**Background**

We sell drives and motors online to small machine builders. They need a 400 W AC servo motor for belt, screw and rotary axes that run horizontally, so the shaft need not hold when power is off. Many of our returns come from marked shafts, lost keys and damaged leads.

**Goals**

- 1.27 N m continuous at 3000 rpm, 3.82 N m peak, and 5000 rpm at most.
- Shaft angle resolved to 17 bits and known at power-up, without a homing move.
- Rotor inertia of at most 0.35 × 10⁻⁴ kg m².
- Bearing life of 20,000 h at 3000 rpm, with 196 N across the middle of the shaft's usable length and 68 N along it.
- A shaft that arrives clean and unmarked, with its key.

**Constraints**

- Mounting: 60 mm square face, 50 h7 pilot 3 mm high, four M5 screws on a 70 mm circle.
- Shaft: 14 h6, reaching 30 mm from the face, 24 mm usable, with a 5 × 5 × 20 mm key and an M4 tapped end.
- Body at most 145 mm behind the face and 80 mm high with its cable exits. Mass at most 1.8 kg.
- Our drive runs from single-phase 208 to 240 V and gives 2.6 A continuous, 7.8 A peak. Rated motor voltage is 110 V rms between phases.
- Short leads end in latching 2 × 2 and 3 × 3 plugs of 4.14 mm pitch, which lie in a dry duct.
- Body and shaft exit to IP65, with oil splash at the shaft. Air up to 40 °C.
- 100,000 a year. Factory cost at most €55, for a selling price near €150.

The maker is a motor firm with winding, machining, moulding and assembly. Regional suppliers offer castings, forgings, extrusions, stampings, sheet metal, rubber, circuit boards and standard parts.

**Design reasoning**

**What the shaft asks for**

The rating is 1.27 N m × 314 rad/s = 399 W. The side load acts 18 mm in front of the mounting face. With bearing centres 10 and 92.5 mm behind that face, the front bearing carries 196 × (1 + 28/82.5) = 263 N and the rear one 67 N.

**Torque within a 60 mm square**

1. **Direct drive.** A 5:1 gearbox would shrink the motor, but it would need 25,000 rpm inside for 5000 rpm outside, and it adds backlash.

2. **A slim, long rotor.** Torque grows with r²L and inertia with r⁴L, so for the same torque a wider, shorter rotor has more inertia. The rotor is 29.4 mm across and its stack 53 mm long, in a 30 mm stator bore. Rated torque then asks for an air-gap shear of 1.36 / (2π × 0.0147² × 0.053) = 19 kPa, drag included.

3. **Twelve teeth, ten poles, one coil on each tooth.** A distributed winding crosses over several teeth at each end and takes length. Here the potted heads are 5.0 mm high in front and 7.9 mm at the rear. Each coil has 44 turns of 0.56 mm wire, with four coils in series for each phase.

4. **Strip of 0.5 mm for both cores.** Strip of 0.35 mm would lose less at 250 Hz, but needs 152 plies instead of 106 for each core. The cost aim decides for 0.5 mm M400-50A.

5. **Surface magnets under glass tape.** Twenty N45SH magnets, 2.9 mm thick in the middle, stand in two rows turned 3° apart. That is half the 6° cogging period. At 5000 rpm they pull the tape with 0.076 kg × 524² × 0.013 m / 2π = 43 N, or 4 MPa over its 0.2 × 53 mm section.

With the magnets at 100 °C, the estimated phase voltage at 3000 rpm is 56 V. Torque is 3 × 56 × 2.6 / 314 = 1.39 N m, less about 0.09 N m of drag.

**One casting that holds everything in line**

6. **Housing.** An extruded barrel is cheap to tool, but needs a separate flange, another joint and another seal. At 100,000 a year a die-cast A380 housing pays. It joins flange, pilot, front bearing seat and stator bore, and serves the cost aim. Its fluted corners leave 4.6 mm from each mounting hole's axis, enough for the 8.5 mm head of an M5 screw.

7. **Stator fit.** The stack is 0.04 to 0.14 mm larger than its bore. At 180 °C the bore grows about 0.19 mm and the stack drops in. At 94 °C the aluminium outgrows the steel by about 0.04 mm, so the loosest pair may lose its grip. A 2 mm spring pin therefore keys the stack. Peak torque loads it with 3.82 / 0.0265 = 144 N. Its 2.3 mm slot leaves some play and doesn't hold the stack lengthways, so the stack's ±0.04 mm tolerance must be narrowed before release.

8. **Bearings.** A sealed 6202 locates the shaft both ways, between collar and circlip. A sealed 6000 slides at the rear against a 50 N wave washer, so heat cannot jam the pair. With 118 N along the shaft, the 6202 sees about 0.56 × 263 + 2 × 118 = 383 N. Its 7.65 kN rating gives (7650/383)³ = 8000 million turns, or 44,000 h.

9. **Shaft.** C45, turned and ground. Bending at the front bearing is 196 × 28 / 331 mm³ = 17 MPa.

**Seventeen bits at power-up**

10. **An optical disc.** One step is 9.9 arcseconds. A single magnet on the shaft's end is cheaper, but its one period would have to be split 131,072 times. The glass disc has 256 lines, each split 512 times, and a second track that numbers them. The same reading commutates the motor.

11. **Disc mounting.** A steel hub on a 1:10 cone centres the disc without play. Centring to 0.005 mm on a 9.5 mm track radius still leaves 109 arcseconds of once-a-turn error, so the read head is calibrated on each motor. The encoder's chips must be rated above 94 °C because the frame runs hot.

**Keeping oil and water out**

12. A sprung lip seal faces outward on the shaft. O-rings seal the front cover and both joints of the rear shield. Each cable hood has a gasket, a bush round its lead and washers under its screws. The front screws end in blind holes.

13. Both leads are captive, under moulded PA6-GF30 hoods. A square sleeve crimped on each jacket is held between ribs and the hood's wall, so pull, push and twist stay off the connections inside. The earth core has its own screw on the housing.

**Arriving undamaged**

14. An LDPE cap covers shaft and key, and a tie holds the leads together.

**Making**

- Housing, seal cover, rear shield and encoder cover: die-cast A380, turned at the fits, drilled and painted. Fits, joint faces and the earth seat stay bare.
- Laminations: stamped from insulated strip and glued into stacks.
- Slot liners: die-cut polyester film. Tooth insulators: moulded PBT-GF30.
- Shaft and disc hub: turned. The shaft is hardened under the seal lip.
- Encoder housing: moulded PPS-GF40. Hoods and cap: moulded.
- Hood gaskets: compression-moulded NBR.
- Boards: FR4. One joins the coils and one carries the encoder.
- Bought: bearings, seals, magnets, wire, glass disc, read head, plugs, screws, pins and key.

**Assembly and service**

1. Stack the stator, fit liners and insulators, wind, solder the connection board and pot.
2. Shrink the stator in and drive its pin. Screw down the earth lug, fit the power hood and solder the phases through the open rear.
3. Screw on the shield with its wave washer and O-rings.
4. Build the rotor with both bearings on. Guide it in from the front between centres; it passes the housing's 30.4 mm shoulder with 0.5 mm to spare all round, and the stator bore with 0.3 mm.
5. Choose the shim and fit the seal cover.
6. Fit encoder housing, hub and board. Calibrate, lock the rotor with direct current and store the commutation offset.
7. Plug in the encoder lead, close the cover, test, label, and fit key and cap.

Four screws open the encoder. With the seal cover off for a new oil seal, the hub meets the shield within 1 mm, before the glass can touch anything.

**Check against the brief**

- Continuous torque: estimated 1.30 N m hot against 1.27, to be tested.
- Peak torque: estimated 3.85 N m against 3.82, to be tested. Magnets hotter than 100 °C could miss it. If either torque falls short, the stack must grow into the 14 mm of length left, which raises the voltage too.
- 5000 rpm: about 177 V between phases with cold magnets and no load, against at most 208 V from a 208 V supply. The loaded winding needs more, so its inductance must be worked out before release. To be tested under load.
- Rated 110 V: about 107 V hot but 113 V cold, before inductive drop. Missed when cold, and inductance may carry it past 110 V when hot as well; the drive has the headroom. One turn fewer on each coil would cut peak torque to about (3.85 + 0.09) × 43/44 − 0.09 = 3.76 N m, which is too little. Question to the buyer, to be answered before the winding is released: may the rated voltage be set above 110 V, at the value measured under load?
- 17 bits at power-up: 256 × 512 = 131,072 steps by design, to be tested. The disc's tracks must be checked against the read head's data sheet before ordering.
- Inertia: about 0.29 × 10⁻⁴ kg m² against 0.35, of which the magnets make 0.13 and the core 0.09. Met by estimate, to be tested.
- Bearing life: fatigue life met at 44,000 h against 20,000. Grease life at this temperature is to be tested, and first worked out from the bearing maker's chart; under 20,000 h, a high-temperature grease must be ordered.
- Mounting face and shaft: pilot 49.975 to 50 mm (50 h7), shaft end 13.991 to 13.999 mm (14 h6), all else drawn to the brief's sizes: met as specified.
- Length 130.8 mm with the rear label against 145, height 72 mm against 80, mass 1.6 kg against 1.8: met.
- Plugs: latching, 2 × 2 and 3 × 3 at 4.14 mm pitch: met. They are unsealed and rely on the dry duct.
- IP65 and oil splash: to be tested. Friction heats the NBR lip above the 94 °C frame, likely past NBR's usual 100 °C, so the oil seal must change to FKM.
- Air at 40 °C: about 69 W of loss brings the frame to an estimated 94 °C and the winding to 107 °C on a metal plate. To be tested. The frame is too hot to touch, hence the caution label. A label stops no burn, so the instructions packed with each motor also require a fixed, ventilated guard round it on the customer's machine. The machine's builder makes this guard to suit the machine; it is no part of the motor. The guard takes some of the cooling air, so the frame's temperature must be tested inside it. The winding has no sensor, so the drive must guard against overload.
- Shaft and key protected in the parcel: to be tested by drops.
- Cost of €55: not costed. The one-piece housing, 0.5 mm strip and moulded hoods serve it. Suppliers' prices and the maker's own work must be added up before tooling is ordered.

design.py (build123d, millimetres) builds the pieces and their assembly, and ends with product, the parts list, where each made piece names the folder of its shop programs. Its other words: bodies: what moves as one, the first standing still; joins: how the copies of a body hold; joints: a tree, each at 0 in the pose drawn; holds_by: the pair that keeps a setting, or hand, or load; loose: taken away before the rest moves; flexible: thin and springy; cables: drawn only; order: each copy with the way it comes from, and how far; show: about six seconds of the product at work; stands: false if it is held, hung or bolted down; mounted: what a wall, door or bench holds; in_place: wound, tied or threaded where it sits; carries: the load of its use; yearly: how many are made in a year; spec: the ratings, loads, sizes and flows of such a product; drives: what moves each axis; tools: tool points with their payload; tolerances: datums, sizes and fits that matter, by piece. Part 1 of 2:

FILE: design.py
"""AC servo motor, 400 W, 60 mm frame, with keyed shaft, oil seal and 17-bit optical encoder.

Pieces on the motor's axis are built along Z, which points to the rear, with Y toward the cable hoods.
Stations are distances behind the mounting face.
"""
from math import atan2, cos, radians, sin, tan

from build123d import *


# Mounting face: 60 mm servo flange, pilot 50 h7, four M5 on a 70 circle
FRAME, FLANGE_T, FLANGE_R = 60, 7.5, 4.5
MOUNT_PCD, MOUNT_D = 70, 5.5
PILOT_D, PILOT_H = 49.99, 3
LEAD_IN = 0.4

# Body: a square with fluted corners, in three lengths
BODY_L, HOUSING_L, SHIELD_T = 130.7, 94, 4
COVER_AT = HOUSING_L + SHIELD_T
COVER_L = BODY_L - COVER_AT
FLUTE, FLUTE_FOOT, FLUTE_LEAN, FLUTE_R, RIDGE_R = 19.8, 23.2, 0.2, 1.5, 1.8
BODY_DRAFT = 1
BOLT_OUT, BOLT_SIDE, BOLT_D, BOLT_CLEAR = 26.5, 16.5, 3, 3.4
BOLT_THREAD, BOLT_DRILLED = 9.5, 11.5
NOTCH_R, NOTCH_DRAFT, FRONT_NOTCH, REAR_NOTCH = 3.4, 3, 4, 4.5
QUARTERS = (0, 90, 180, 270)

# Seal cover and front bearing
RECESS_D, RECESS_AT = 47.5, 3
SEAL_COVER_D, SEAL_COVER_AT, SEAL_BOSS_D, SEAL_BOSS_AT = 47.46, -0.5, 36, -2.9
FRONT_PCD, FRONT_START, FRONT_SCREW_D, FRONT_CLEAR, FRONT_SINK_D, FRONT_SEAT_AT = 41, 90, 2, 2.4, 4.6, 1.8
FRONT_THREAD, FRONT_DRILLED = 6, 7.5  # blind, so that no hole leads past the O-ring
SEAL_D, SEAL_W, SEAL_AT, SEAL_BACK_D = 25, 5, SEAL_BOSS_AT + 0.3, 23
FRONT_BEARING, FRONT_BEARING_AT = (15, 21.4, 35, 11), 4.5  # 6202, sealed, clearance C3: bore, inner ring, outside, width
FRONT_BORE_D, FRONT_SPIGOT_D, RING_SHOULDER_D = 35.01, 34.96, 30.4
SHIM_BORE, SHIM_T = 25, 0.3  # DIN 988; chosen from 0.1 to 0.5 so that the cover nips the outer ring
SPIGOT_END, REBATE_D, FRONT_CORD = FRONT_BEARING_AT - SHIM_T, 36.5, 1  # the cover's O-ring, squeezed 23%
SHOULDER_AT = FRONT_BEARING_AT + FRONT_BEARING[3]
SHOULDER_TO = SHOULDER_AT + 2  # the housing's shoulder behind the bearing; the rotor passes through it
MOAT_IN, MOAT_OUT, MOAT_AT, MOAT_DRAFT, FRONT_BOSS_R, FRONT_BOSS_TO = 20.6, 25.7, 5.2, 2, 2.7, 13
CLIP_GROOVE_D, CLIP_GROOVE_W, CLIP_T = 14.3, 1.1, 1  # DIN 471, 15 x 1

# Stator: twelve teeth, needle-wound
TEETH, PLIES, PLY = 12, 106, 0.5
CORE_STEEL = "electrical steel M400-50A"  # insulated strip, for stator and rotor
STACK_AT, STACK_L = 23, PLIES * PLY
STATOR_BORE_D, STATOR_D, AIR_D, END_ROOM_D = 54, 54.09, 30, 53  # shrink fit, still 0.05 tight at 100 C
PIN_D, PIN_L, PIN_Y, PIN_SLOT = 2, 4, -4, 2.3  # a spring pin, flush under the power gasket, keys the stack
PIN_FOOT = FRAME / 2 - PIN_L
TOOTH_W, SHOE_W, SHOE_TIP, SHOE_ROOT, SLOT_FLOOR, SLOT_R = 4.2, 6, 15.5, 16.2, 24.5, 0.5
HALF_PITCH = 180 / TEETH
LINER_T, LINER_R, LINER_LIP = 0.25, 0.25, 14.95  # polyester film, folded round the shoes and into the slot's opening
LINER_OVER, LINER_PLAY = 0.8, 0.12  # the liners stand out of the stack and locate the insulators
LINER_L = STACK_L + 2 * LINER_OVER
BED_H, BED_R, BED_WINDOW = 1.6, 0.8, (1.6, 4.4)
CHEEK_IN, CHEEK_IN_T, CHEEK_IN_W, CHEEK_IN_H = 15.25, 1.15, 6.4, 4.6
CHEEK_OUT, CHEEK_OUT_R, CHEEK_OUT_W, CHEEK_H = 23.7, 26.3, 11, 4
PROP, PROP_H, TAB, TAB_AT, TAB_H = (3, 2.1), 5.5, (1.6, 1.2), 24.3, 7.5  # a prop on the outer cheek carries the connection board, and its tab locates it
TERMINAL, TERMINAL_D, TERMINAL_SEAT, TERMINAL_DEPTH, TERMINAL_L = (3, 24.9), 0.8, 0.75, 2.4, 5.7  # two pins a tooth take the coil's ends
INSULATOR_DRAFT = 0.6
LAYERS, WIRE_D = (12, 11, 10, 7, 4), 0.605  # turns by layer, and the wire over its enamel; they leave the needle a lane of 1.2
POTTING_BORE, FRONT_HEAD, REAR_HEAD = 30.4, (52.8, 5), (53.6, 7.9)  # diameter and height of the resin on each end
RING_AT, RING_D, RING_BORE, RING_T, TERMINAL_HOLE, TAB_PLAY = STACK_AT + STACK_L + PROP_H, 52.8, 32, 1.2, 1.1, 0.1
PHASE_PAD_R, PHASE_HOLE, PHASE_POST_H, PHASE_PADS = 18.5, 1.3, 4, {"U": 81, "V": 109, "W": 53}

# Rotor: ten poles in two staggered rows
POLES, STAGGER = 10, 3
CORE_BORE, CORE_D, RIB_W, RIB_H = 16, 23, 0.7, 0.5
MAGNET_T, MAGNET_EDGE, MAGNET_ARC, GLUE, WRAP_T = 3, 2.1, 32, 0.1, 0.2

# Shaft: end 14 h6 x 24, keyway DIN 6885 5 x 3 x 20, M4 x 15
SHAFT_D, SHAFT_OUT, SHAFT_USE = 13.995, 30, 24
KEY_W, KEY_L, KEYWAY_W, KEYWAY_FLOOR = 5, 20, 4.97, SHAFT_D / 2 - 3  # the keyway is at the tight limit of N9
TIP_THREAD, TIP_DRILLED = (4, 15), (3.3, 18)
JOURNAL_D, COLLAR_D, KNURL_D, NECK_D, REAR_JOURNAL_D, STUB_D = 15.005, 19, 16.06, 14, 10.004, 8  # both journals are in the middle of k5
KNURL_END, CONE_AT, SHAFT_END, CONE_TAPER = STACK_AT + STACK_L + 1.5, 104.5, 110.5, 1 / 10  # the encoder's hub sits on a cone
STUB_SLOT_W, STUB_SLOT_L, STUB_SLOT_FLOOR = 2.2, 3.6, 2.3  # for the hub's pin, in line with the keyway
STUB_THREAD, STUB_DRILLED = (3, 8), (2.5, 10)

# Rear shield, measured from its face on the housing
REAR_BEARING, REAR_BEARING_AT = (10, 15.1, 26, 8), 88.5  # 6000, sealed, clearance C3
SPIGOT_L, SPIGOT_PLAY, SPIGOT_ROOM, HOUSING_MOUTH_D, COVER_MOUTH_D = 4.5, 0.04, 5.2, 55, 52
CORD, GROOVE_W, GROOVE_DEPTH, GROOVE_OFF = 1.5, 2.15, 1.2, 1.15  # O-ring grooves
WEB_FROM, WEB_TO, FRONT_RIM_R, REAR_RIM_R, HUB_R, HUB_FROM, SHIELD_DRAFT = 2, 5, 24, 22.9, 16.2, -6, 4
POCKET_D, POCKET_TO, SHAFT_WAY_D, REGISTER_D, REGISTER_H = 26.01, 4, 12, 18, 2
POCKET_CORD, POCKET_GROOVE_D, POCKET_GROOVE_W, POCKET_GROOVE_AT = 1, 27.5, 1.5, -2.25  # an O-ring centres the sliding bearing and keeps it from creeping
SEAT = SHIELD_T + SPIGOT_L
CHANNEL_R = (HUB_R + FRONT_RIM_R) / 2
WAVE_D, WAVE_BORE, WAVE_T, WAVES, WAVE_BITE = 25.6, 19.5, 0.3, 3, 0.04

# Encoder
ENCODER_AT = HOUSING_L + SEAT
ENCODER_D, ENCODER_H, ENCODER_WALL, ENCODER_FLOOR, ENCODER_DRAFT = 41, 12.7, 1.7, 2, 0.8
WING_R, WING_W, WING_SCREW_R, WING_SCREW_D, WING_CLEAR, WING_BOSS_D = 25.2, 14, 22.7, 2, 2.2, 5
POST_R, POST_START, POST_D, POST_HOLE, POST_CLEAR = 17.8, 30, 5, 1.8, 2.6
PEG_D, PEG_H, PEG_POST_D, PEG_HOLE, PEG_SLOT_L, REGISTER_PLAY = 2, 2.4, 3.4, 2.1, 2.6, 0.1  # two pegs put the read head within 0.1 of its tracks; it allows 0.4
HEAD_R, HEAD_W, HEAD_T, TRACK_OFF, TRACK_W = 10.7, 5, 0.9, 1.2, 1.4  # the head reads a track on each side of its own light source, 1.5 from the disc as drawn and about 1.85 in use
DISC_AT, DISC_D, DISC_BORE, DISC_T, DISC_GLUE, CODE_BITS = 111.8, 26, 11.6, 1, 0.15, 8
LINE_W, BIT_W, PATTERN_DEPTH = 0.12, 0.2, 0.1
HUB_D, HUB_L, HUB_GAP, HUB_END_T, HUB_PIN_AT, HUB_PIN_L = 15, 5, 0.5, 2, -2, 5  # 1 from the shield before it is drawn up its cone; the shield stops the rotor when the seal cover is off
BOARD_T, BOARD_BORE, SOCKET_Y = 1.6, 8, 11.5
COVER_ROOM_R, COVER_ROOM_DRAFT, COVER_END_T, COVER_EDGE_R = 25.55, 1.9, 2.2, 1

# Cable hoods, measured from the middle of their undersides
HOOD_W, HOOD_WALL, HOOD_DRAFT, HOOD_EDGE_R = 21, 1.5, 2.5, 0.5
HOOD_SCREW_D, HOOD_CLEAR, HOOD_SEAT, HOOD_NOTCH_R, HOOD_BOSS_R, STOP_D = 2.5, 2.9, 6.7, 3, 4.3, 4.4
SEAL_WASHER = (5.5, 2.5, 0.5)  # under each hood screw's head
GASKET_T, GASKET_SET, COLLAR_T = 1.5, 1.2, 1
POWER_AT, POWER_L, POWER_H, POWER_R, POWER_SCREW, POWER_AXIS = 76.5, 26, 10.8, 2.2, (7.2, 2), 4.8
POWER_WAY, POWER_WAY_D, POWER_COLLAR_L = (-4.5, 8.3), 7, 2.9
EARTH_POINT, EARTH_BOSS_D, EARTH_BOSS_H, EARTH_DRAFT = (2.4, 8), 6.2, 3, 3  # a boss on the housing, inside the power hood
LUG_T, LUG_L, LUG_AXIS, LUG_ANGLE = 0.8, 9.8, 1.5, 257
LOCK_WASHER = (6, 3.2, 0.4)  # DIN 6798, M3
SIGNAL_AT, SIGNAL_L, SIGNAL_H, SIGNAL_BEVEL, SIGNAL_SCREW, SIGNAL_AXIS = 120, 20, 10.2, 7, (7, 6), 4.6
SIGNAL_WAY, SIGNAL_WAY_D, SIGNAL_COLLAR_L = (-1.5, 1.5), 8, 5.2
GRIP_W, GRIP_R, GRIP_BORE, GRIP_L, GRIP_AT = 7.6, 1.8, 5.3, 4, -6.5  # a sleeve, crimped square on the jacket
GRIP_RIB_T, GRIP_PLAY, GRIP_RIB_DROP, GRIP_STOP_RISE, GRIP_DRAFT = 1.1, 0.15, 2.5, 2, 0.6  # the hood's ribs round it
CABLE_D, BUSH_HOLE, POWER_CORE_D, SIGNAL_CORE_D = 5.5, 6.8, 1.6, 0.9

# Shipping cap, measured from its collar toward its tip
CAP_AT, CAP_L, CAP_D, CAP_WALL, CAP_DRAFT = -3.6, 27.5, 17, 1, 1.4  # its taper is 0.25 tight on the shaft's tip
CAP_RIDGE_W, CAP_RIDGE_H, CAP_COLLAR_D, CAP_BEAD_H = 8.3, 11.6, 26, 0.5
CAP_PIP_D, CAP_PIP_H = 1.4, 0.15  # what is left of the gate

# Plugs: 4.14 mm pitch, latching
PLUG_PITCH, NOSE_L, PLUG_BODY_L, CONTACT_D, CONTACT_AT, CONTACT_L = 4.14, 10.2, 13.5, 2.2, 5.5, 12.5
SLEEVE_FROM, SLEEVE_TO, SLEEVE_OFF = -52, -24, 1.2
SHELL_W, SHELL_T, SHELL_WAIST, SHELL_L, SHELL_LAP, SHELL_SCREW, SHELL_SEAT = 19, 18, 12.4, 20.3, 2, (6, 4), 4
SHELL_BORE = CABLE_D - 0.4  # the closed halves squeeze the jacket
SHELL_RISE_FROM, SHELL_RISE_TO, SHELL_RIBS, SHELL_RIB_PITCH, SHELL_RIB_L, SHELL_RIB_R = 8, 14.3, 4, 1, 15, 0.35
POWER_PINS = {"U": (1, 1), "V": (1, -1), "W": (-1, 1), "earth": (-1, -1)}
SIGNAL_PINS = {"T+": (2, 2), "T-": (0, 2), "+5 V": (-2, 2), "0 V": (-2, 0), "screen": (-2, -2)}

BASE = (Align.CENTER, Align.CENTER, Align.MIN)
TOP = (Align.CENTER, Align.CENTER, Align.MAX)


def slope(degrees):
    return tan(radians(degrees))


def polar(radius, degrees):
    return radius * cos(radians(degrees)), radius * sin(radians(degrees))


def spun(point, degrees):
    x, y = point
    return x * cos(radians(degrees)) - y * sin(radians(degrees)), x * sin(radians(degrees)) + y * cos(radians(degrees))


SHIELD_BOLTS = [spun((BOLT_SIDE, BOLT_OUT), a) for a in QUARTERS]
COVER_BOLTS = [spun((BOLT_OUT, BOLT_SIDE), a) for a in QUARTERS]
MOUNT_HOLES = [polar(MOUNT_PCD / 2, 45 + a) for a in QUARTERS]
FRONT_SCREWS = [polar(FRONT_PCD / 2, FRONT_START + 120 * k) for k in range(3)]
POSTS = [polar(POST_R, POST_START + 120 * k) for k in range(3)]
WING_SCREWS = [(WING_SCREW_R, 0), (-WING_SCREW_R, 0)]
PEGS = [(-POST_R, 0), (POST_R, 0)]
TOOTH_ANGLES = [360 / TEETH * k for k in range(TEETH)]
POWER_SCREWS = [(side * POWER_SCREW[0], POWER_SCREW[1]) for side in (1, -1)]
SIGNAL_SCREWS = [(side * SIGNAL_SCREW[0], side * SIGNAL_SCREW[1]) for side in (1, -1)]
TERMINALS = [(side * TERMINAL[0], TERMINAL[1]) for side in (1, -1)]
PHASE_POINTS = [polar(PHASE_PAD_R, a) for a in PHASE_PADS.values()]
LINES = 2 ** CODE_BITS

# Where the hoods sit on housing and cover, and where the leads leave the hoods
POWER_PAD = Plane((0, FRAME / 2, POWER_AT), x_dir=(-1, 0, 0), z_dir=(0, 1, 0))
SIGNAL_PAD = Plane((0, FRAME / 2 - (SIGNAL_AT - COVER_AT) * slope(BODY_DRAFT), SIGNAL_AT - COVER_AT), x_dir=(-1, 0, 0), z_dir=(0, 1, slope(BODY_DRAFT)))
POWER_PORT = Plane((0, -POWER_L / 2, POWER_AXIS), x_dir=(1, 0, 0), z_dir=(0, -1, 0))
SIGNAL_PORT = Plane(((HOOD_W - SIGNAL_BEVEL) / 2, (SIGNAL_BEVEL - SIGNAL_L) / 2, SIGNAL_AXIS), x_dir=(1, 1, 0), z_dir=(1, -1, 0))


def half_section(points):
    """A profile of (radius, z) to revolve about Z."""
    with BuildSketch(Plane.XZ) as profile:
        Polygon(*points, align=None)
    return profile.sketch


def body_section(z=0):
    """The square with four fluted corners that housing, shield and cover share."""
    flat, ridge = FRAME / 2, FLUTE - FLUTE_LEAN
    corner = [(flat, ridge), (FLUTE_FOOT, FLUTE), (FLUTE, FLUTE_FOOT), (ridge, flat)]
    with BuildSketch(Plane.XY.offset(z)) as section:
        Polygon(*[spun(p, a) for a in QUARTERS for p in corner], align=None)
        ridges = [v for v in section.vertices() if max(abs(v.X), abs(v.Y)) > FLUTE_FOOT + 1]
        fillet(ridges, RIDGE_R)
        fillet([v for v in section.vertices() if max(abs(v.X), abs(v.Y)) < FLUTE_FOOT + 0.1], FLUTE_R)
    return section.sketch


def corner_notches(points, radius, z):
    """Round a screw, and open from there toward the corner that it stands in."""
    with BuildSketch(Plane.XY.offset(z)) as notches:
        for x, y in points:
            with Locations((x + radius * x / abs(x), y + radius * y / abs(y))):
                RectangleRounded(4 * radius, 4 * radius, radius)
    return notches.sketch


def side_notches(points, radius, z):
    """Round a screw, and open from there toward the nearer side."""
    with BuildSketch(Plane.XY.offset(z)) as notches:
        for x, y in points:
            with Locations((x + radius * x / abs(x), y)):
                SlotCenterToCenter(2 * radius, 2 * radius)
    return notches.sketch


def moat(mouth):
    """The cored ring round the front bearing's boss, less the three screw bosses that stand in it."""
    spread = (mouth - MOAT_AT) * slope(MOAT_DRAFT)
    with BuildPart() as ring:
        with BuildSketch(Plane.XZ) as section:
            Polygon((MOAT_IN, MOAT_AT), (MOAT_OUT, MOAT_AT), (MOAT_OUT + spread, mouth), (MOAT_IN - spread, mouth), align=None)
            fillet(section.vertices().group_by(Axis.Y)[0], 0.6)
        revolve()
        with Locations(*[(*p, MOAT_AT - 1) for p in FRONT_SCREWS]):
            Cone(FRONT_BOSS_R, FRONT_BOSS_R - spread, FRONT_BOSS_TO - MOAT_AT + 1, align=BASE, mode=Mode.SUBTRACT)
    return ring.part


PILOT = [(0, 0), (0, -PILOT_H), (PILOT_D / 2 - 0.3, -PILOT_H), (PILOT_D / 2, 0.3 - PILOT_H), (PILOT_D / 2, 0)]
FRONT_BORES = [(RECESS_D / 2, -PILOT_H), (RECESS_D / 2, RECESS_AT), (REBATE_D / 2 + 0.2, RECESS_AT), (REBATE_D / 2, RECESS_AT + 0.3), (REBATE_D / 2, SPIGOT_END),
               (FRONT_BORE_D / 2 + 0.3, SPIGOT_END), (FRONT_BORE_D / 2, SPIGOT_END + 0.3), (FRONT_BORE_D / 2, SHOULDER_AT), (RING_SHOULDER_D / 2, SHOULDER_AT), (RING_SHOULDER_D / 2, SHOULDER_TO)]
REAR_BORES = [(HOUSING_MOUTH_D / 2 + LEAD_IN, HOUSING_L), (HOUSING_MOUTH_D / 2, HOUSING_L - 1), (HOUSING_MOUTH_D / 2, HOUSING_L - SPIGOT_ROOM), (STATOR_BORE_D / 2, HOUSING_L - SPIGOT_ROOM - 1),
              (STATOR_BORE_D / 2, STACK_AT), (END_ROOM_D / 2, STACK_AT), (END_ROOM_D / 2, SHOULDER_TO), FRONT_BORES[-1]]


def earth_boss(height=EARTH_BOSS_H):
    with BuildPart() as boss:
        with BuildSketch(POWER_PAD), Locations(EARTH_POINT):
            Circle(EARTH_BOSS_D / 2)
        extrude(amount=height, taper=EARTH_DRAFT)
    return boss.part


def make_housing():
    with BuildPart() as housing:
        with BuildSketch():
            RectangleRounded(FRAME, FRAME, FLANGE_R)
        extrude(amount=FLANGE_T)
        extrude(body_section(), amount=HOUSING_L)
        revolve(half_section(PILOT))
        revolve(half_section([(0, -PILOT_H), *FRONT_BORES, *REAR_BORES[-2::-1], (0, HOUSING_L)]), mode=Mode.SUBTRACT)
        add(moat(SHOULDER_TO + 0.5), mode=Mode.SUBTRACT)
        add(earth_boss())
        with Locations(*MOUNT_HOLES):
            Cylinder(MOUNT_D / 2, FLANGE_T, align=BASE, mode=Mode.SUBTRACT)
        with Locations(Plane.XY.offset(RECESS_AT)), Locations(*FRONT_SCREWS):
            Hole(FRONT_SCREW_D / 2, FRONT_THREAD)
            Hole(1.6 / 2, FRONT_DRILLED)
        with Locations(Plane.XY.offset(HOUSING_L)), Locations(*SHIELD_BOLTS, *COVER_BOLTS):
            Hole(BOLT_D / 2, BOLT_THREAD)
            Hole(2.5 / 2, BOLT_DRILLED)
        with Locations(POWER_PAD):
            with Locations(*POWER_SCREWS):
                Hole(HOOD_SCREW_D / 2, 6)
            with Locations(POWER_WAY):
                Hole(POWER_WAY_D / 2, 6)
            with Locations(EARTH_POINT):
                Hole(BOLT_D / 2, 6)
            with Locations((0, PIN_Y)):
                Hole(PIN_D / 2, 6)
    return housing.part


SEAL_BOSS = [(SEAL_BOSS_D / 2 - LEAD_IN, SEAL_BOSS_AT), (SEAL_BOSS_D / 2, SEAL_BOSS_AT + LEAD_IN), (SEAL_BOSS_D / 2, SEAL_COVER_AT), (SEAL_COVER_D / 2, SEAL_COVER_AT)]
SEAL_SPIGOT = [(FRONT_SPIGOT_D / 2 - 0.2, SPIGOT_END), (FRONT_SPIGOT_D / 2, SPIGOT_END - 0.2), (FRONT_SPIGOT_D / 2, RECESS_AT), (SEAL_COVER_D / 2 - LEAD_IN, RECESS_AT), (SEAL_COVER_D / 2, RECESS_AT - LEAD_IN)]
SEAL_BORE = [(SEAL_D / 2 + 0.3, SEAL_BOSS_AT), (SEAL_D / 2, SEAL_AT), (SEAL_D / 2, SEAL_AT + SEAL_W), (SEAL_BACK_D / 2, SEAL_AT + SEAL_W)]
SEAL_RELIEF = [(RING_SHOULDER_D / 2, SPIGOT_END), (RING_SHOULDER_D / 2, RECESS_AT + 0.2), (SEAL_BACK_D / 2, RECESS_AT + 0.2)]


def make_seal_cover():
    with BuildPart() as cover:
        revolve(half_section([*SEAL_BOSS, *SEAL_SPIGOT[::-1], *SEAL_RELIEF, *SEAL_BORE[::-1]]))
        with Locations(Plane.XY.offset(FRONT_SEAT_AT)), Locations(*FRONT_SCREWS):
            Hole(FRONT_CLEAR / 2)
            Cylinder(FRONT_SINK_D / 2, FRONT_SEAT_AT - SEAL_COVER_AT, align=TOP, mode=Mode.SUBTRACT)
    return cover.part


def spigot(bore, root, way):
    """A spigot with its O-ring groove, from its nose to its root; way is the direction in which it points."""
    r, floor = bore / 2 - SPIGOT_PLAY / 2, bore / 2 - GROOVE_DEPTH
    steps = [(r - 0.3, SPIGOT_L), (r, SPIGOT_L - 0.3), (r, GROOVE_OFF + GROOVE_W), (floor, GROOVE_OFF + GROOVE_W), (floor, GROOVE_OFF), (r, GROOVE_OFF), (r, 0)]
    return [(radius, root + way * z) for radius, z in steps]


FRONT_SPIGOT, REAR_SPIGOT = spigot(HOUSING_MOUTH_D, 0, -1), spigot(COVER_MOUTH_D, SHIELD_T, 1)
POCKET = [(POCKET_D / 2 + LEAD_IN, HUB_FROM), (POCKET_D / 2, HUB_FROM + LEAD_IN), (POCKET_D / 2, POCKET_TO), (SHAFT_WAY_D / 2, POCKET_TO), (SHAFT_WAY_D / 2, SEAT + REGISTER_H)]
REGISTER = [(REGISTER_D / 2 - LEAD_IN, SEAT + REGISTER_H), (REGISTER_D / 2, SEAT + REGISTER_H - LEAD_IN), (REGISTER_D / 2, SEAT)]


def shield_channel(floor, rim, mouth):
    """The cored ring between the shield's hub and one of its spigots."""
    spread = abs(mouth - floor) * slope(SHIELD_DRAFT)
    with BuildSketch(Plane.XZ) as channel:
        Polygon((HUB_R, floor), (rim, floor), (rim + spread, mouth), (HUB_R - spread, mouth), align=None)
        fillet([v for v in channel.vertices() if abs(v.Y - floor) < 0.01], 1)
    return channel.sketch


def shield_bosses():
    """Two bosses for the encoder's wings."""
    with BuildPart() as bosses:
        with BuildSketch(Plane.XY.offset(SEAT)):
            with Locations(*[(x * (WING_SCREW_R - 0.9) / WING_SCREW_R, y) for x, y in WING_SCREWS]):
                Circle(WING_BOSS_D / 2)
        extrude(amount=WEB_FROM + 1 - SEAT, taper=-SHIELD_DRAFT)
    return bosses.part


def make_shield():
    with BuildPart() as shield:
        extrude(body_section(), amount=SHIELD_T, taper=BODY_DRAFT)
        revolve(half_section([(0, HUB_FROM), (CHANNEL_R, HUB_FROM), (CHANNEL_R, -SPIGOT_L), *FRONT_SPIGOT, *REAR_SPIGOT[::-1], *REGISTER[::-1], (0, SEAT + REGISTER_H)]))
        revolve(shield_channel(WEB_FROM, FRONT_RIM_R, HUB_FROM - 1), mode=Mode.SUBTRACT)
        revolve(shield_channel(WEB_TO, REAR_RIM_R, SEAT + 1), mode=Mode.SUBTRACT)
        add(shield_bosses())
        revolve(half_section([(0, HUB_FROM), *POCKET, (0, SEAT + REGISTER_H)]), mode=Mode.SUBTRACT)
        with Locations(*SHIELD_BOLTS, *COVER_BOLTS):
            Cylinder(BOLT_CLEAR / 2, SHIELD_T, align=BASE, mode=Mode.SUBTRACT)
        with Locations((0, 0, POCKET_GROOVE_AT)):
            Cylinder(POCKET_GROOVE_D / 2, POCKET_GROOVE_W, align=BASE, mode=Mode.SUBTRACT)
        with Locations(Plane.XY.offset(SEAT)), Locations(*WING_SCREWS):
            Hole(WING_SCREW_D / 2, SEAT - WEB_FROM + 0.5)
    return shield.part


COVER_MOUTH = [(COVER_MOUTH_D / 2 + LEAD_IN, 0), (COVER_MOUTH_D / 2, 1), (COVER_MOUTH_D / 2, SPIGOT_ROOM), (COVER_ROOM_R, SPIGOT_ROOM)]


def cover_room(mouth=0):
    """The cored room for the encoder."""
    floor = COVER_L - COVER_END_T
    with BuildSketch(Plane.XZ) as room:
        Polygon((0, mouth), (COVER_ROOM_R, mouth), (COVER_ROOM_R - (floor - SPIGOT_ROOM) * slope(COVER_ROOM_DRAFT), floor), (0, floor), align=None)
        fillet([v for v in room.vertices() if v.X > 1 and v.Y > floor - 0.01], COVER_EDGE_R)
    return room.sketch


def cover_outside(stock=0):
    """The cover's drafted outside, with the notches for its own screw heads."""
    with BuildPart() as outside:
        extrude(body_section(), amount=COVER_L, taper=BODY_DRAFT)
        fillet(outside.faces().sort_by(Axis.Z)[-1].edges(), COVER_EDGE_R)
        if stock:
            extrude(body_section(), amount=-stock)
        extrude(corner_notches(COVER_BOLTS, NOTCH_R, COVER_L - REAR_NOTCH), amount=REAR_NOTCH + 1, taper=-NOTCH_DRAFT, mode=Mode.SUBTRACT)
    return outside.part


def make_cover():
    with BuildPart() as cover:
        add(cover_outside())
        extrude(corner_notches(SHIELD_BOLTS, NOTCH_R, FRONT_NOTCH), amount=-FRONT_NOTCH - 1, taper=-NOTCH_DRAFT, mode=Mode.SUBTRACT)
        revolve(cover_room(SPIGOT_ROOM), mode=Mode.SUBTRACT)
        revolve(half_section([(0, 0), *COVER_MOUTH, (0, SPIGOT_ROOM)]), mode=Mode.SUBTRACT)
        with Locations(*COVER_BOLTS):
            Hole(BOLT_CLEAR / 2)
        with Locations(SIGNAL_PAD):
            with Locations(SIGNAL_WAY):
                Hole(SIGNAL_WAY_D / 2, 7)
            with Locations(*SIGNAL_SCREWS):
                Hole(HOOD_SCREW_D / 2, 7)
    return cover.part


def step_up(small, large, z, way, chamfer=LEAD_IN):
    """A shoulder of the shaft with a chamfer on its outer edge; way is the direction in which it grows."""
    return [(small / 2, z), (large / 2 - chamfer, z), (large / 2, z + way * chamfer)]


def cone_r(station):
    return (STUB_D - (station - CONE_AT) * CONE_TAPER) / 2


SHAFT_NOSE = [(SHAFT_D / 2 - 0.5, -SHAFT_OUT), (SHAFT_D / 2, 0.5 - SHAFT_OUT), (SHAFT_D / 2, SHAFT_USE - SHAFT_OUT), (JOURNAL_D / 2, SHAFT_USE - SHAFT_OUT + 1.2), *step_up(JOURNAL_D, COLLAR_D, SHOULDER_AT, 1)]
STUB_AT = REAR_BEARING_AT + REAR_BEARING[3] + 1
SHAFT_TAIL = [(cone_r(SHAFT_END) - LEAD_IN, SHAFT_END), *[(cone_r(z), z) for z in (SHAFT_END - LEAD_IN, CONE_AT)], *step_up(STUB_D, REAR_JOURNAL_D, STUB_AT, -1), *step_up(REAR_JOURNAL_D, NECK_D, REAR_BEARING_AT, -1),
              (NECK_D / 2, KNURL_END + 2), (KNURL_D / 2, KNURL_END), (KNURL_D / 2, STACK_AT), (COLLAR_D / 2, STACK_AT)]


def key_outline(y, width=KEY_W):
    """Square at the shaft's tip and round at its inner end."""
    with BuildSketch(Plane((0, y, -SHAFT_OUT), x_dir=(0, 0, 1), z_dir=(0, 1, 0))) as outline:
        Rectangle(KEY_L - KEY_W / 2, width, align=(Align.MIN, Align.CENTER))
        with Locations((KEY_L - KEY_W / 2, 0)):
            Circle(width / 2)
    return outline.sketch


def make_shaft():
    with BuildPart() as shaft:
        revolve(half_section([(0, -SHAFT_OUT), *SHAFT_NOSE, *SHAFT_TAIL[::-1], (0, SHAFT_END)]))
        with BuildSketch(Plane.XZ):
            with Locations((CLIP_GROOVE_D / 2, FRONT_BEARING_AT)):
                Rectangle(1, CLIP_GROOVE_W, align=(Align.MIN, Align.MAX))
        revolve(mode=Mode.SUBTRACT)
        extrude(key_outline(KEYWAY_FLOOR, KEYWAY_W), amount=KEY_W, mode=Mode.SUBTRACT)
        with BuildSketch(Plane((0, STUB_SLOT_FLOOR, SHAFT_END), x_dir=(0, 0, 1), z_dir=(0, 1, 0))):
            SlotOverall(2 * STUB_SLOT_L, STUB_SLOT_W)
        extrude(amount=STUB_D / 2, mode=Mode.SUBTRACT)
        for end, holes in ((-SHAFT_OUT, (TIP_THREAD, TIP_DRILLED)), (SHAFT_END, (STUB_THREAD, STUB_DRILLED))):
            with Locations((0, 0, end)):
                for d, depth in holes:
                    Hole(d / 2, depth)
    return shaft.part


def make_key():
    with BuildPart() as key:
        extrude(key_outline(KEYWAY_FLOOR), amount=KEY_W)
        chamfer(key.faces().sort_by(Axis.Y)[-1].edges(), 0.25)
    return key.part


def slot_corner(x, off=0):
    """Where a line along a tooth, x from its middle, meets the slot's floor."""
    return (SLOT_FLOOR - off - x * sin(radians(HALF_PITCH))) / cos(radians(HALF_PITCH))


def slot_outline(off, start):
    """One slot about its own middle line on Y, this far from the steel: opening, shoe, flank and floor."""
    mitre = off * tan(atan2((SHOE_W - TOOTH_W) / 2, SHOE_ROOT - SHOE_TIP) / 2)
    shoe, flank = SHOE_W / 2 + off, TOOTH_W / 2 + off
    side = [spun(p, HALF_PITCH) for p in ((shoe, start), (shoe, SHOE_TIP + mitre), (flank, SHOE_ROOT + mitre), (flank, slot_corner(flank, off)))]
    return [*side, *[(-x, y) for x, y in side[::-1]]]


SLOT = slot_outline(0, AIR_D / 2 - 1)
LINER_LINE = slot_outline(LINER_T / 2, LINER_LIP)
PIN_NOTCH = [(-PIN_SLOT / 2, PIN_FOOT - 0.1), (PIN_SLOT / 2, PIN_FOOT - 0.1), (PIN_SLOT / 2, STATOR_D / 2 + 0.3), (-PIN_SLOT / 2, STATOR_D / 2 + 0.3)]


def make_stator_lamination():
    with BuildPart() as lamination:
        with BuildSketch(mode=Mode.PRIVATE) as slot:
            Polygon(*SLOT, align=None)
            fillet(slot.vertices().group_by(Axis.Y)[-1], SLOT_R)
        with BuildSketch():
            Circle(STATOR_D / 2)
            Circle(AIR_D / 2, mode=Mode.SUBTRACT)
            with PolarLocations(0, TEETH, HALF_PITCH):
                add(slot.sketch, mode=Mode.SUBTRACT)
            Polygon(*PIN_NOTCH, align=None, mode=Mode.SUBTRACT)
        extrude(amount=PLY)
    return lamination.part


def make_slot_liner():
    """Its lips put 2 mm of film between the first turn and the nearest bare steel."""
    with BuildPart() as liner:
        with BuildSketch():
            with BuildLine():
                FilletPolyline(*LINER_LINE, radius=LINER_R + LINER_T / 2)
            trace(line_width=LINER_T)
        extrude(amount=LINER_L)
    return liner.part


def liner_room():
    """Where the two liners beside a tooth stand out of the stack."""
    flank = TOOTH_W / 2 - LINER_PLAY
    floor = [(x, slot_corner(x, -LINER_PLAY)) for x in (CHEEK_OUT_W / 2 + 1, flank)]
    with BuildPart() as room:
        with BuildSketch():
            Polygon((flank, CHEEK_IN - 1), (floor[0][0], CHEEK_IN - 1), *floor, align=None)
            mirror(about=Plane.YZ)
        extrude(amount=LINER_OVER + LINER_PLAY)
    return room.part


def make_insulator():
    """The same at both ends of a tooth; only the rear one gets terminal pins."""
    bed_from = CHEEK_IN + CHEEK_IN_T
    with BuildPart() as insulator:
        with BuildSketch(Plane.XZ.offset(-CHEEK_OUT - 0.3)) as bed:
            Rectangle(TOOTH_W - 2 * LINER_PLAY, BED_H, align=(Align.CENTER, Align.MIN))
            fillet(bed.vertices().group_by(Axis.Y)[-1], BED_R - 0.2)
        extrude(amount=CHEEK_OUT - bed_from + 0.6)
        with Locations((0, (bed_from + CHEEK_OUT) / 2)):
            Box(*BED_WINDOW, BED_H, align=BASE, mode=Mode.SUBTRACT)
        with BuildSketch(), Locations((0, CHEEK_IN)):
            Rectangle(CHEEK_IN_W, CHEEK_IN_T, align=(Align.CENTER, Align.MIN))
        extrude(amount=CHEEK_IN_H, taper=INSULATOR_DRAFT)
        with BuildSketch():
            with Locations((0, CHEEK_OUT)):
                Rectangle(CHEEK_OUT_W, CHEEK_OUT_R, align=(Align.CENTER, Align.MIN))
            Circle(CHEEK_OUT_R, mode=Mode.INTERSECT)
        extrude(amount=CHEEK_H, taper=INSULATOR_DRAFT)
        for size, y, foot, top in ((PROP, CHEEK_OUT + 0.1, CHEEK_H, PROP_H), (TAB, TAB_AT, PROP_H, TAB_H)):
            with BuildSketch(Plane.XY.offset(foot)), Locations((0, y)):
                Rectangle(*size, align=(Align.CENTER, Align.MIN))
            extrude(amount=top - foot, taper=INSULATOR_DRAFT)
        chamfer(insulator.faces().sort_by(Axis.Z)[-1].edges(), 0.3)
        with Locations(Plane.XY.offset(CHEEK_H)), Locations(*TERMINALS):
            Hole(TERMINAL_SEAT / 2, TERMINAL_DEPTH)
        add(liner_room(), mode=Mode.SUBTRACT)
    return insulator.part


def make_terminal_pin():
    with BuildPart() as pin:
        Cylinder(TERMINAL_D / 2, TERMINAL_L, align=BASE)
        chamfer(pin.edges().filter_by(GeomType.CIRCLE), 0.25)
    return pin.part


def make_coil():
    """Five nested layers, and both ends wrapped twice round their pins; the origin is the middle of the stack."""
    inside_w, inside_l, shelf = TOOTH_W + 2 * LINER_T, STACK_L + 2 * BED_H, STACK_L / 2 + CHEEK_H
    with BuildPart() as coil:
        for k, turns in enumerate(LAYERS):
            build = WIRE_D * (1 + k * sin(radians(60)))
            with BuildSketch(Plane.XZ.offset(-CHEEK_OUT)):
                RectangleRounded(inside_w + 2 * build, inside_l + 2 * build, BED_R + build)
                RectangleRounded(inside_w, inside_l, BED_R, mode=Mode.SUBTRACT)
            extrude(amount=turns * WIRE_D)
        for x, y in TERMINALS:
            with BuildSketch(Plane((x, y, shelf + 0.9), z_dir=(0, -3, -1))):
                Circle(WIRE_D / 2)
            extrude(amount=3.6)
            with Locations((x, y, shelf + 0.1)):
                Cylinder(TERMINAL_D / 2 + WIRE_D, 2 * WIRE_D, align=BASE)
                Hole(TERMINAL_D / 2, 3 * WIRE_D)
    return coil.part


def tooth_places(z):
    return [Pos(0, 0, z) * Rot(0, 0, a) for a in TOOTH_ANGLES]


def liner_places():
    return [place * Rot(0, 0, HALF_PITCH) for place in tooth_places(-STACK_L / 2 - LINER_OVER)]


def insulator_places():
    """About the middle of the stack: twelve at its front, twelve at its rear."""
    return [place * Rot(0, 180, 0) for place in tooth_places(-STACK_L / 2)] + tooth_places(STACK_L / 2)


def terminal_places():
    return [place * Pos(*p) for place in tooth_places(STACK_L / 2 + CHEEK_H - TERMINAL_DEPTH) for p in TERMINALS]


def make_potting():
    """Resin that fills the slots and buries both winding heads, the pins and the connection board; at the rear only the three lead posts stand out."""
    with BuildPart() as potting:
        for plane, (d, height) in ((Plane.YX, FRONT_HEAD), (Plane.XY, REAR_HEAD)):
            with BuildSketch(plane.offset(STACK_L / 2)):
                Circle(d / 2)
                Circle(POTTING_BORE / 2, mode=Mode.SUBTRACT)
            extrude(amount=height)
        with BuildSketch(mode=Mode.PRIVATE) as slot:
            with BuildLine():
                FilletPolyline(*LINER_LINE, radius=LINER_R + LINER_T / 2)
                Line(LINER_LINE[-1], LINER_LINE[0])
            make_face()
        with BuildSketch(), PolarLocations(0, TEETH, HALF_PITCH):
            add(slot.sketch)
        extrude(amount=STACK_L / 2, both=True)
        board = STACK_L / 2 + PROP_H
        buried = ((make_slot_liner(), liner_places()), (make_coil(), tooth_places(0)), (make_insulator(), insulator_places()), (make_terminal_pin(), terminal_places()),
                  (make_connection_board(), [Pos(0, 0, board)]), (make_lead_post(), [Pos(*p, board + RING_T) for p in PHASE_POINTS]))
        add([place * piece for piece, places in buried for place in places], mode=Mode.SUBTRACT)
    return max(potting.solids(), key=lambda solid: solid.volume)


def ring_outline():
    """The connection board's rim, with a notch for each insulator's tab."""
    with BuildSketch() as ring:
        Circle(RING_D / 2)
        with PolarLocations(RING_D / 2, TEETH):
            RectangleRounded(RING_D - 2 * (TAB_AT - 3 * TAB_PLAY), TAB[0] + 2 * TAB_PLAY, 0.5, mode=Mode.SUBTRACT)
    return ring.sketch


def make_connection_board():
    with BuildPart() as board:
        with BuildSketch():
            add(ring_outline())
            Circle(RING_BORE / 2, mode=Mode.SUBTRACT)
            with Locations(*[spun(p, a) for p in TERMINALS for a in TOOTH_ANGLES]):
                Circle(TERMINAL_HOLE / 2, mode=Mode.SUBTRACT)
            with Locations(*PHASE_POINTS):
                Circle(PHASE_HOLE / 2, mode=Mode.SUBTRACT)
        extrude(amount=RING_T)
    return board.part


def make_lead_post():
    """A turret terminal; the origin is the underside of its collar."""
    stem, collar = PHASE_HOLE / 2 - 0.05, 1.1
    with BuildPart() as post:
        revolve(half_section([(0, -RING_T - 0.3), (stem, -RING_T - 0.3), (stem, 0), (collar, 0), (collar, 0.5), (stem, 0.5), (stem, PHASE_POST_H - 0.4), (collar, PHASE_POST_H - 0.4), (collar, PHASE_POST_H), (0, PHASE_POST_H)]))
    return post.part


def make_rotor_lamination():
    with BuildPart() as lamination:
        with BuildSketch():
            Circle(CORE_D / 2)
            with PolarLocations(CORE_D / 2, POLES, 180 / POLES):
                Rectangle(2 * RIB_H, RIB_W)
            Circle(CORE_BORE / 2, mode=Mode.SUBTRACT)
        extrude(amount=PLY)
    return lamination.part


def make_magnet():
    seat, half = CORE_D / 2 + GLUE, MAGNET_ARC / 2
    with BuildPart() as magnet:
        with BuildSketch():
            with BuildLine():
                under = ThreePointArc(polar(seat, -half), (seat, 0), polar(seat, half))
                crown = ThreePointArc(polar(seat + MAGNET_EDGE, -half), (CORE_D / 2 + MAGNET_T, 0), polar(seat + MAGNET_EDGE, half))
                Line(under @ 0, crown @ 0)
                Line(under @ 1, crown @ 1)
            make_face()
        extrude(amount=STACK_L / 2)
    return magnet.part


def magnet_places():
    return [Pos(0, 0, row * STACK_L / 2) * Rot(0, 0, 360 / POLES * k + STAGGER * row) for row in (0, 1) for k in range(POLES)]


def make_magnet_bond():
    """The adhesive under and between the magnets."""
    with BuildPart() as bond:
        for row in (0, 1):
            with BuildSketch(Plane.XY.offset(row * STACK_L / 2)):
                Circle(CORE_D / 2 + MAGNET_EDGE - GLUE)
                Circle(CORE_D / 2, mode=Mode.SUBTRACT)
                with PolarLocations(CORE_D / 2, POLES, 180 / POLES + STAGGER * row):
                    Rectangle(2 * RIB_H, RIB_W, mode=Mode.SUBTRACT)
            extrude(amount=STACK_L / 2)
        with Locations(*magnet_places()):
            add(make_magnet(), mode=Mode.SUBTRACT)
    return bond.part


def make_tube(outside, bore, length):
    with BuildPart() as tube:
        with BuildSketch():
            Circle(outside / 2)
            Circle(bore / 2, mode=Mode.SUBTRACT)
        extrude(amount=length)
    return tube.part


def make_rotor_wrap():
    return make_tube(CORE_D + 2 * (MAGNET_T + WRAP_T), CORE_D + 2 * MAGNET_T, STACK_L)


def make_balance_putty():
    with BuildPart() as putty:
        with BuildSketch():
            with BuildLine(mode=Mode.PRIVATE) as line:
                CenterArc((0, 0), (COLLAR_D + CORE_D) / 4, 0, 25)
            SlotArc(line.edge(), 1.4)
        extrude(amount=1.2)
    return putty.part


def ball_track(bearing):
    """The radius on which the balls run, and their own."""
    bore, _, outside, _ = bearing
    return (bore + outside) / 4, 0.15 * (outside - bore)


def make_inner_ring(bearing):
    bore, ring, _, width = bearing
    track, ball = ball_track(bearing)
    with BuildPart() as inner:
        add(make_tube(ring, bore, width))
        with Locations((0, 0, width / 2)):
            Torus(track, ball + 0.02, mode=Mode.SUBTRACT)
    return inner.part


def make_outer_ring(bearing):
    """With both seals and the row of balls."""
    _, ring, outside, width = bearing
    track, ball = ball_track(bearing)
    lip, race, rim = ring / 2 + 0.2, track + 0.7 * ball, outside / 2
    half = [(race, 1), (lip, 1), (lip, 0.2), (race, 0.2), (race, 0), (rim - 0.3, 0), (rim, 0.3)]
    with BuildPart() as outer:
        revolve(half_section([*half, *[(r, width - z) for r, z in half[::-1]]]))
        with Locations((0, 0, width / 2)):
            Torus(track, ball)  # balls and cage as one ring
    return outer.part

def make_circlip():
    with BuildPart() as clip:
        with BuildSketch():
            with Locations((0, -0.4)):
                Circle(CLIP_GROOVE_D / 2 + 1.8)
            with Locations((2.1, 8.8), (-2.1, 8.8)):
                Circle(1.7)
                Circle(0.85, mode=Mode.SUBTRACT)
            Circle(CLIP_GROOVE_D / 2, mode=Mode.SUBTRACT)
            Rectangle(1.2, 12, align=(Align.CENTER, Align.MIN), mode=Mode.SUBTRACT)
        extrude(amount=CLIP_T)
    return clip.part


def make_oil_seal():
    """Form AS. Its back is at z = 0, toward the bearing; the sprung lip opens outward, against gear oil and water. The lips are drawn 0.2 and 0.1 into the shaft, and the rim 0.1 into its bore."""
    lip, rim = JOURNAL_D / 2 - 0.2, SEAL_D / 2 + 0.1
    with BuildPart() as seal:
        revolve(half_section([(lip + 0.1, 0), (rim - 0.4, 0), (rim, 0.4), (rim, SEAL_W - 0.4), (rim - 0.4, SEAL_W), (rim - 1.4, SEAL_W), (rim - 1.4, 1.3), (lip + 1.9, 1.3), (lip + 1.9, SEAL_W - 0.8),
                              (lip + 0.8, SEAL_W - 0.8), (lip, SEAL_W - 1.6), (lip + 0.9, 1.6), (lip + 0.9, 1), (lip + 0.1, 0.3)]))
        with Locations((0, 0, SEAL_W - 1.8)):
            Torus(lip + 2.1, 0.6)  # garter spring
    return seal.part


def make_o_ring(mouth, cord=CORD):
    with BuildPart() as ring:
        Torus((mouth - cord) / 2, cord / 2)
    return ring.part


def make_wave_washer():
    """Three waves, 2.3 high when free and 1.5 as fitted, at 65 N/mm; its crests are drawn into bearing and shield."""
    rise = HOUSING_L + POCKET_TO - REAR_BEARING_AT - REAR_BEARING[3] - WAVE_T + 2 * WAVE_BITE
    with BuildPart() as washer:
        for start in (0, 180):
            for angle in range(start, start + 181, 10):
                z = rise / 2 * (1 - cos(radians(WAVES * angle))) - WAVE_BITE
                with BuildSketch(Plane((*polar(WAVE_BORE / 2, angle), z), x_dir=(*polar(1, angle), 0), z_dir=(*polar(1, angle - 90), 0))):
                    Rectangle((WAVE_D - WAVE_BORE) / 2, WAVE_T, align=Align.MIN)
            loft()
    return washer.part


def make_encoder_housing():
    with BuildPart() as housing:
        with BuildSketch():
            Rectangle(3 * WING_R, WING_W)
            Circle(WING_R, mode=Mode.INTERSECT)
            with Locations(*WING_SCREWS):
                Circle(WING_CLEAR / 2, mode=Mode.SUBTRACT)
        extrude(amount=ENCODER_FLOOR)
        with BuildSketch():
            Circle(ENCODER_D / 2)
        extrude(amount=ENCODER_H, taper=ENCODER_DRAFT)
        with BuildSketch(Plane.XY.offset(ENCODER_FLOOR)):
            Circle(ENCODER_D / 2 - ENCODER_WALL)
        extrude(amount=ENCODER_H, taper=-ENCODER_DRAFT, mode=Mode.SUBTRACT)
        fillet(housing.edges().filter_by(GeomType.CIRCLE).filter_by(lambda e: abs(e.radius - ENCODER_D / 2 + ENCODER_WALL) < 0.01), 0.6)
        with BuildSketch(Plane.XY.offset(ENCODER_FLOOR)):
            with Locations(*POSTS):
                Circle(POST_D / 2)
            with Locations(*PEGS):
                Circle(PEG_POST_D / 2)
        extrude(amount=ENCODER_H - ENCODER_FLOOR, taper=ENCODER_DRAFT)
        with BuildSketch(Plane.XY.offset(ENCODER_H)):
            with Locations(*POSTS):
                Circle(POST_HOLE / 2)
        extrude(amount=ENCODER_FLOOR + 1 - ENCODER_H, taper=0.5, mode=Mode.SUBTRACT)
        with Locations(Plane.XY.offset(ENCODER_H)), Locations(*PEGS):
            Cylinder(PEG_D / 2, PEG_H, align=BASE)
        chamfer(housing.edges().group_by(Axis.Z)[-1], LEAD_IN)
        Hole((REGISTER_D + REGISTER_PLAY) / 2, ENCODER_FLOOR)
    return housing.part


def make_read_head():
    with BuildPart() as head:
        Box(HEAD_W, HEAD_W, HEAD_T, align=BASE)
    return head.part


DISC_SEAT, HUB_END, DISC_PILOT_R = DISC_AT - SHAFT_END, HUB_GAP + HUB_END_T, DISC_BORE / 2 - DISC_GLUE
HUB_FRONT = [(HUB_D / 2 - 0.3, -HUB_L), (HUB_D / 2, 0.3 - HUB_L)]
HUB_REAR = [(DISC_PILOT_R - 0.3, HUB_END), (DISC_PILOT_R, HUB_END - 0.3), (DISC_PILOT_R, DISC_SEAT), (HUB_D / 2, DISC_SEAT)]
HUB_INSIDE = [(cone_r(SHAFT_END - HUB_L) + 0.3, -HUB_L), *[(cone_r(SHAFT_END + z), z) for z in (0.3 - HUB_L, HUB_GAP)], (BOLT_CLEAR / 2, HUB_GAP)]
HUB_PIN = Plane((0, HUB_D / 2, HUB_PIN_AT), x_dir=(1, 0, 0), z_dir=(0, -1, 0))


def make_disc_hub():
    """The cone centres it without play and the pin clocks it; steel, which grows nearly as the glass does. The origin is the shaft's end."""
    with BuildPart() as hub:
        revolve(half_section([*HUB_FRONT, *HUB_REAR[::-1], (BOLT_CLEAR / 2, HUB_END), *HUB_INSIDE[::-1]]))
        with Locations(HUB_PIN):
            Hole(PIN_D / 2, HUB_PIN_L)
    return hub.part


def position_code():
    """One bit for each line, such that every run of CODE_BITS occurs once in a turn."""
    code = "0" * CODE_BITS
    while len(code) < LINES:
        code += "0" if code[1 - CODE_BITS:] + "1" in code else "1"
    return code


def make_code_disc():
    """The outer track numbers the 256 lines of the inner one, and the head splits each line 512 times: 17 bits, known at power-up."""
    with BuildPart() as disc:
        add(make_tube(DISC_D, DISC_BORE, DISC_T))
        with Locations((0, 0, DISC_T)):  # the chrome pattern is drawn sunk
            with PolarLocations(HEAD_R - TRACK_OFF, LINES):
                Box(TRACK_W, LINE_W, 2 * PATTERN_DEPTH, mode=Mode.SUBTRACT)
            with Locations(*[Rot(0, 0, 360 * k / LINES) * Pos(HEAD_R + TRACK_OFF, 0) for k, bit in enumerate(position_code()) if bit == "1"]):
                Box(TRACK_W, BIT_W, 2 * PATTERN_DEPTH, mode=Mode.SUBTRACT)
    return disc.part


def make_encoder_board():
    with BuildPart() as board:
        with BuildSketch():
            Circle(ENCODER_D / 2)
            Circle(BOARD_BORE / 2, mode=Mode.SUBTRACT)
            with Locations(*POSTS):
                Circle(POST_CLEAR / 2, mode=Mode.SUBTRACT)
            with Locations(PEGS[0]):
                Circle(PEG_HOLE / 2, mode=Mode.SUBTRACT)
            with Locations(PEGS[1]):
                SlotOverall(PEG_SLOT_L, PEG_HOLE, mode=Mode.SUBTRACT)
        extrude(amount=BOARD_T)
    return board.part


def make_board_socket():
    """JST GH, five ways, side entry, with its keyway."""
    with BuildPart() as socket:
        Box(9.5, 4, 4.25, align=BASE)
        with Locations((0, 0.5, 0.6)):
            Box(7.6, 3, 3, align=BASE, mode=Mode.SUBTRACT)
            Box(3.1, 3, 3.3, align=BASE, mode=Mode.SUBTRACT)
    return socket.part


def make_board_plug():
    with BuildPart() as plug:
        with Locations((0, -1, 0.6)):
            Box(7.5, 5.7, 2.95, align=(Align.CENTER, Align.MIN, Align.MIN))
            Box(3, 5.7, 3.25, align=(Align.CENTER, Align.MIN, Align.MIN))
    return plug.part


def power_plan(inset=0):
    with BuildSketch() as plan:
        RectangleRounded(HOOD_W - 2 * inset, POWER_L - 2 * inset, POWER_R - inset / 2)
    return plan.sketch


def signal_plan(inset=0):
    x, y = HOOD_W / 2, SIGNAL_L / 2
    corners = {(-x, -y): 3, (x - SIGNAL_BEVEL, -y): 2.2, (x, SIGNAL_BEVEL - y): 2.2, (x, y): 2.2, (-x, y): 4}
    with BuildSketch() as plan:
        Polygon(*corners, align=None)
        for corner, radius in corners.items():
            fillet(plan.vertices().sort_by_distance(corner)[0], radius)
        if inset:
            offset(amount=-inset)
    return plan.sketch


POWER_HOOD = (power_plan, POWER_H, POWER_SCREWS, side_notches, POWER_PORT)
SIGNAL_HOOD = (signal_plan, SIGNAL_H, SIGNAL_SCREWS, corner_notches, SIGNAL_PORT)


def grip_ribs(height, port):
    """Two ribs keep the cord grip from turning, and one behind it stops a push on the lead; a pull bears on the hood's wall."""
    level, stop = Plane(port.origin, x_dir=port.x_dir, z_dir=(0, 0, 1)), GRIP_PLAY - GRIP_AT
    pitch = GRIP_W + 2 * GRIP_PLAY + GRIP_RIB_T
    with BuildPart() as ribs:
        with BuildSketch(level.offset(-GRIP_RIB_DROP)), GridLocations(pitch, 0, 2, 1):
            Rectangle(GRIP_RIB_T, stop + GRIP_RIB_T, align=(Align.CENTER, Align.MIN))
        extrude(amount=height, taper=-GRIP_DRAFT)
        with BuildSketch(level.offset(GRIP_STOP_RISE)), Locations((0, stop)):
            Rectangle(pitch, GRIP_RIB_T, align=(Align.CENTER, Align.MIN))
        extrude(amount=height / 2, taper=-GRIP_DRAFT)
        with Locations(port):
            Hole(CABLE_D / 2 + 0.1, 2 * stop)
    return ribs.part


def hood_room(plan, height, screws, notches, port):
    """The room inside a hood, between its two screw bosses."""
    with BuildPart() as room:
        extrude(plan(HOOD_WALL), amount=height - HOOD_WALL, taper=HOOD_DRAFT)
        extrude(notches(screws, HOOD_BOSS_R, 0), amount=height, taper=-0.8, mode=Mode.SUBTRACT)
        fillet(room.faces().sort_by(Axis.Z)[-1].edges(), HOOD_EDGE_R)
        add(grip_ribs(height, port), mode=Mode.SUBTRACT)
    return room.part


def make_hood(plan, height, screws, notches, port):
    with BuildPart() as hood:
        extrude(plan(), amount=height, taper=HOOD_DRAFT)
        fillet(hood.faces().sort_by(Axis.Z)[-1].edges(), HOOD_EDGE_R)
        extrude(notches(screws, HOOD_NOTCH_R, HOOD_SEAT), amount=height - HOOD_SEAT + 1, taper=-1, mode=Mode.SUBTRACT)
        add(hood_room(plan, height, screws, notches, port), mode=Mode.SUBTRACT)
        with Locations(*screws):
            Cylinder(STOP_D / 2, GASKET_SET, align=TOP)  # limits the gasket's squeeze
            Hole(HOOD_CLEAR / 2)
        with Locations(port):
            Hole(BUSH_HOLE / 2, HOOD_WALL + 0.6)
    return hood.part


def make_power_hood():
    return make_hood(*POWER_HOOD)


def make_encoder_hood():
    return make_hood(*SIGNAL_HOOD)


def make_gasket(hood, way, way_d, collar, bosses=()):
    """It closes round the hood's screw stops. Its collar locates it and lines the drilled way, so that the cores don't chafe."""
    plan, _, screws, _, _ = hood
    with BuildPart() as gasket:
        extrude(plan(), amount=GASKET_T)
        with Locations(*screws):
            Hole(STOP_D / 2)
        with Locations(way):
            Cylinder(way_d / 2, collar, align=TOP)
            Hole(way_d / 2 - COLLAR_T)
        for boss in bosses:
            with Locations(boss):
                Hole(EARTH_BOSS_D / 2 + 0.1)
    return gasket.part


def make_power_gasket():
    return make_gasket(POWER_HOOD, POWER_WAY, POWER_WAY_D, POWER_COLLAR_L, [EARTH_POINT])


def make_encoder_gasket():
    return make_gasket(SIGNAL_HOOD, SIGNAL_WAY, SIGNAL_WAY_D, SIGNAL_COLLAR_L)


def make_bush():
    """Rubber sleeve with a bead each side of the hood's wall; the cord grip backs the inner one. It is drawn 0.1 into jacket and hole."""
    bore, seat, back, end = CABLE_D / 2 - 0.1, BUSH_HOLE / 2 + 0.1, -HOOD_WALL - 0.4, GRIP_AT + GRIP_L
    with BuildPart() as bush:
        revolve(half_section([(bore, 0.5), (seat - 0.2, 0.5), (seat + 0.3, 0.1), (seat + 0.3, 0), (seat, 0), (seat, back), (seat + 0.3, back), (seat + 0.3, end), (bore, end)]))
    return bush.part


def make_sleeve():
    return make_tube(CABLE_D + 1.2, CABLE_D, SLEEVE_TO - SLEEVE_FROM)


def make_cord_grip():
    """As crimped; it is drawn 0.1 into the jacket."""
    with BuildPart() as grip:
        with BuildSketch():
            RectangleRounded(GRIP_W, GRIP_W, GRIP_R)
            Circle(GRIP_BORE / 2, mode=Mode.SUBTRACT)
        extrude(amount=GRIP_L)
    return grip.part


def cap_section(inset):
    with BuildSketch() as section:
        Circle(CAP_D / 2 - inset)
        with Locations((0, (CAP_RIDGE_H - inset) / 2)):
            RectangleRounded(CAP_RIDGE_W - 2 * inset, CAP_RIDGE_H - inset, 1.8 - inset / 2)
    return section.sketch


def cap_room():
    with BuildPart() as room:
        extrude(cap_section(CAP_WALL), amount=CAP_L - CAP_WALL, taper=CAP_DRAFT)
        fillet(room.faces().sort_by(Axis.Z)[-1].edges(), 0.3)
    return room.part


def make_cap():
    with BuildPart() as cap:
        extrude(cap_section(0), amount=CAP_L, taper=CAP_DRAFT)
        fillet(cap.faces().sort_by(Axis.Z)[-1].edges(), 0.6)
        rim, lip = CAP_COLLAR_D / 2, CAP_WALL + CAP_BEAD_H
        revolve(half_section([(0, 0), (rim, 0), (rim - 0.1, lip - 0.2), (rim - 0.3, lip), (rim - 0.8, lip), (rim - 1.1, CAP_WALL), (0, CAP_WALL)]))
        add(cap_room(), mode=Mode.SUBTRACT)
        with Locations((0, 0, CAP_L)):
            Cylinder(CAP_PIP_D / 2, CAP_PIP_H, align=BASE)
    return cap.part


def make_plug(ways, latch=0):
    """A square latching plug of ways x ways; the origin is its rear face, and latch is the angle of its latch from +X."""
    side = ways * PLUG_PITCH + 1.6
    with BuildPart() as plug:
        Box(side, side, PLUG_BODY_L, align=BASE)
        Box(side + 2, side, 0.9, align=BASE)
        with BuildSketch(Plane.XY.offset(PLUG_BODY_L)):
            with GridLocations(PLUG_PITCH, PLUG_PITCH, ways, ways):
                RectangleRounded(PLUG_PITCH - 0.4, PLUG_PITCH - 0.4, 0.6)
        extrude(amount=NOSE_L)
        with GridLocations(PLUG_PITCH, PLUG_PITCH, ways, ways):
            Hole(CONTACT_D / 2)
        with BuildSketch(Plane.XZ.rotated((0, 0, latch))):
            with Locations((side / 2, PLUG_BODY_L)):
                Polygon((0, -1.2), (0, -2.4), (1.7, -2.4), (1.7, -8.2), (3.7, -8.2), (3.7, -6.6), (3, -6.2), (3, 6), (2.2, 7.2), (1.2, 7.2), (0.4, 5.6), (0.4, 4.4), (1.7, 4.4), (1.7, -1.2), align=None)
        extrude(amount=1.8, both=True)
    return plug.part


def make_contact():
    with BuildPart() as contact:
        Cylinder(CONTACT_D / 2, CONTACT_L, align=BASE)
        with Locations(contact.faces().sort_by(Axis.Z)[-1]):
            Hole(0.7, 7)
    return contact.part
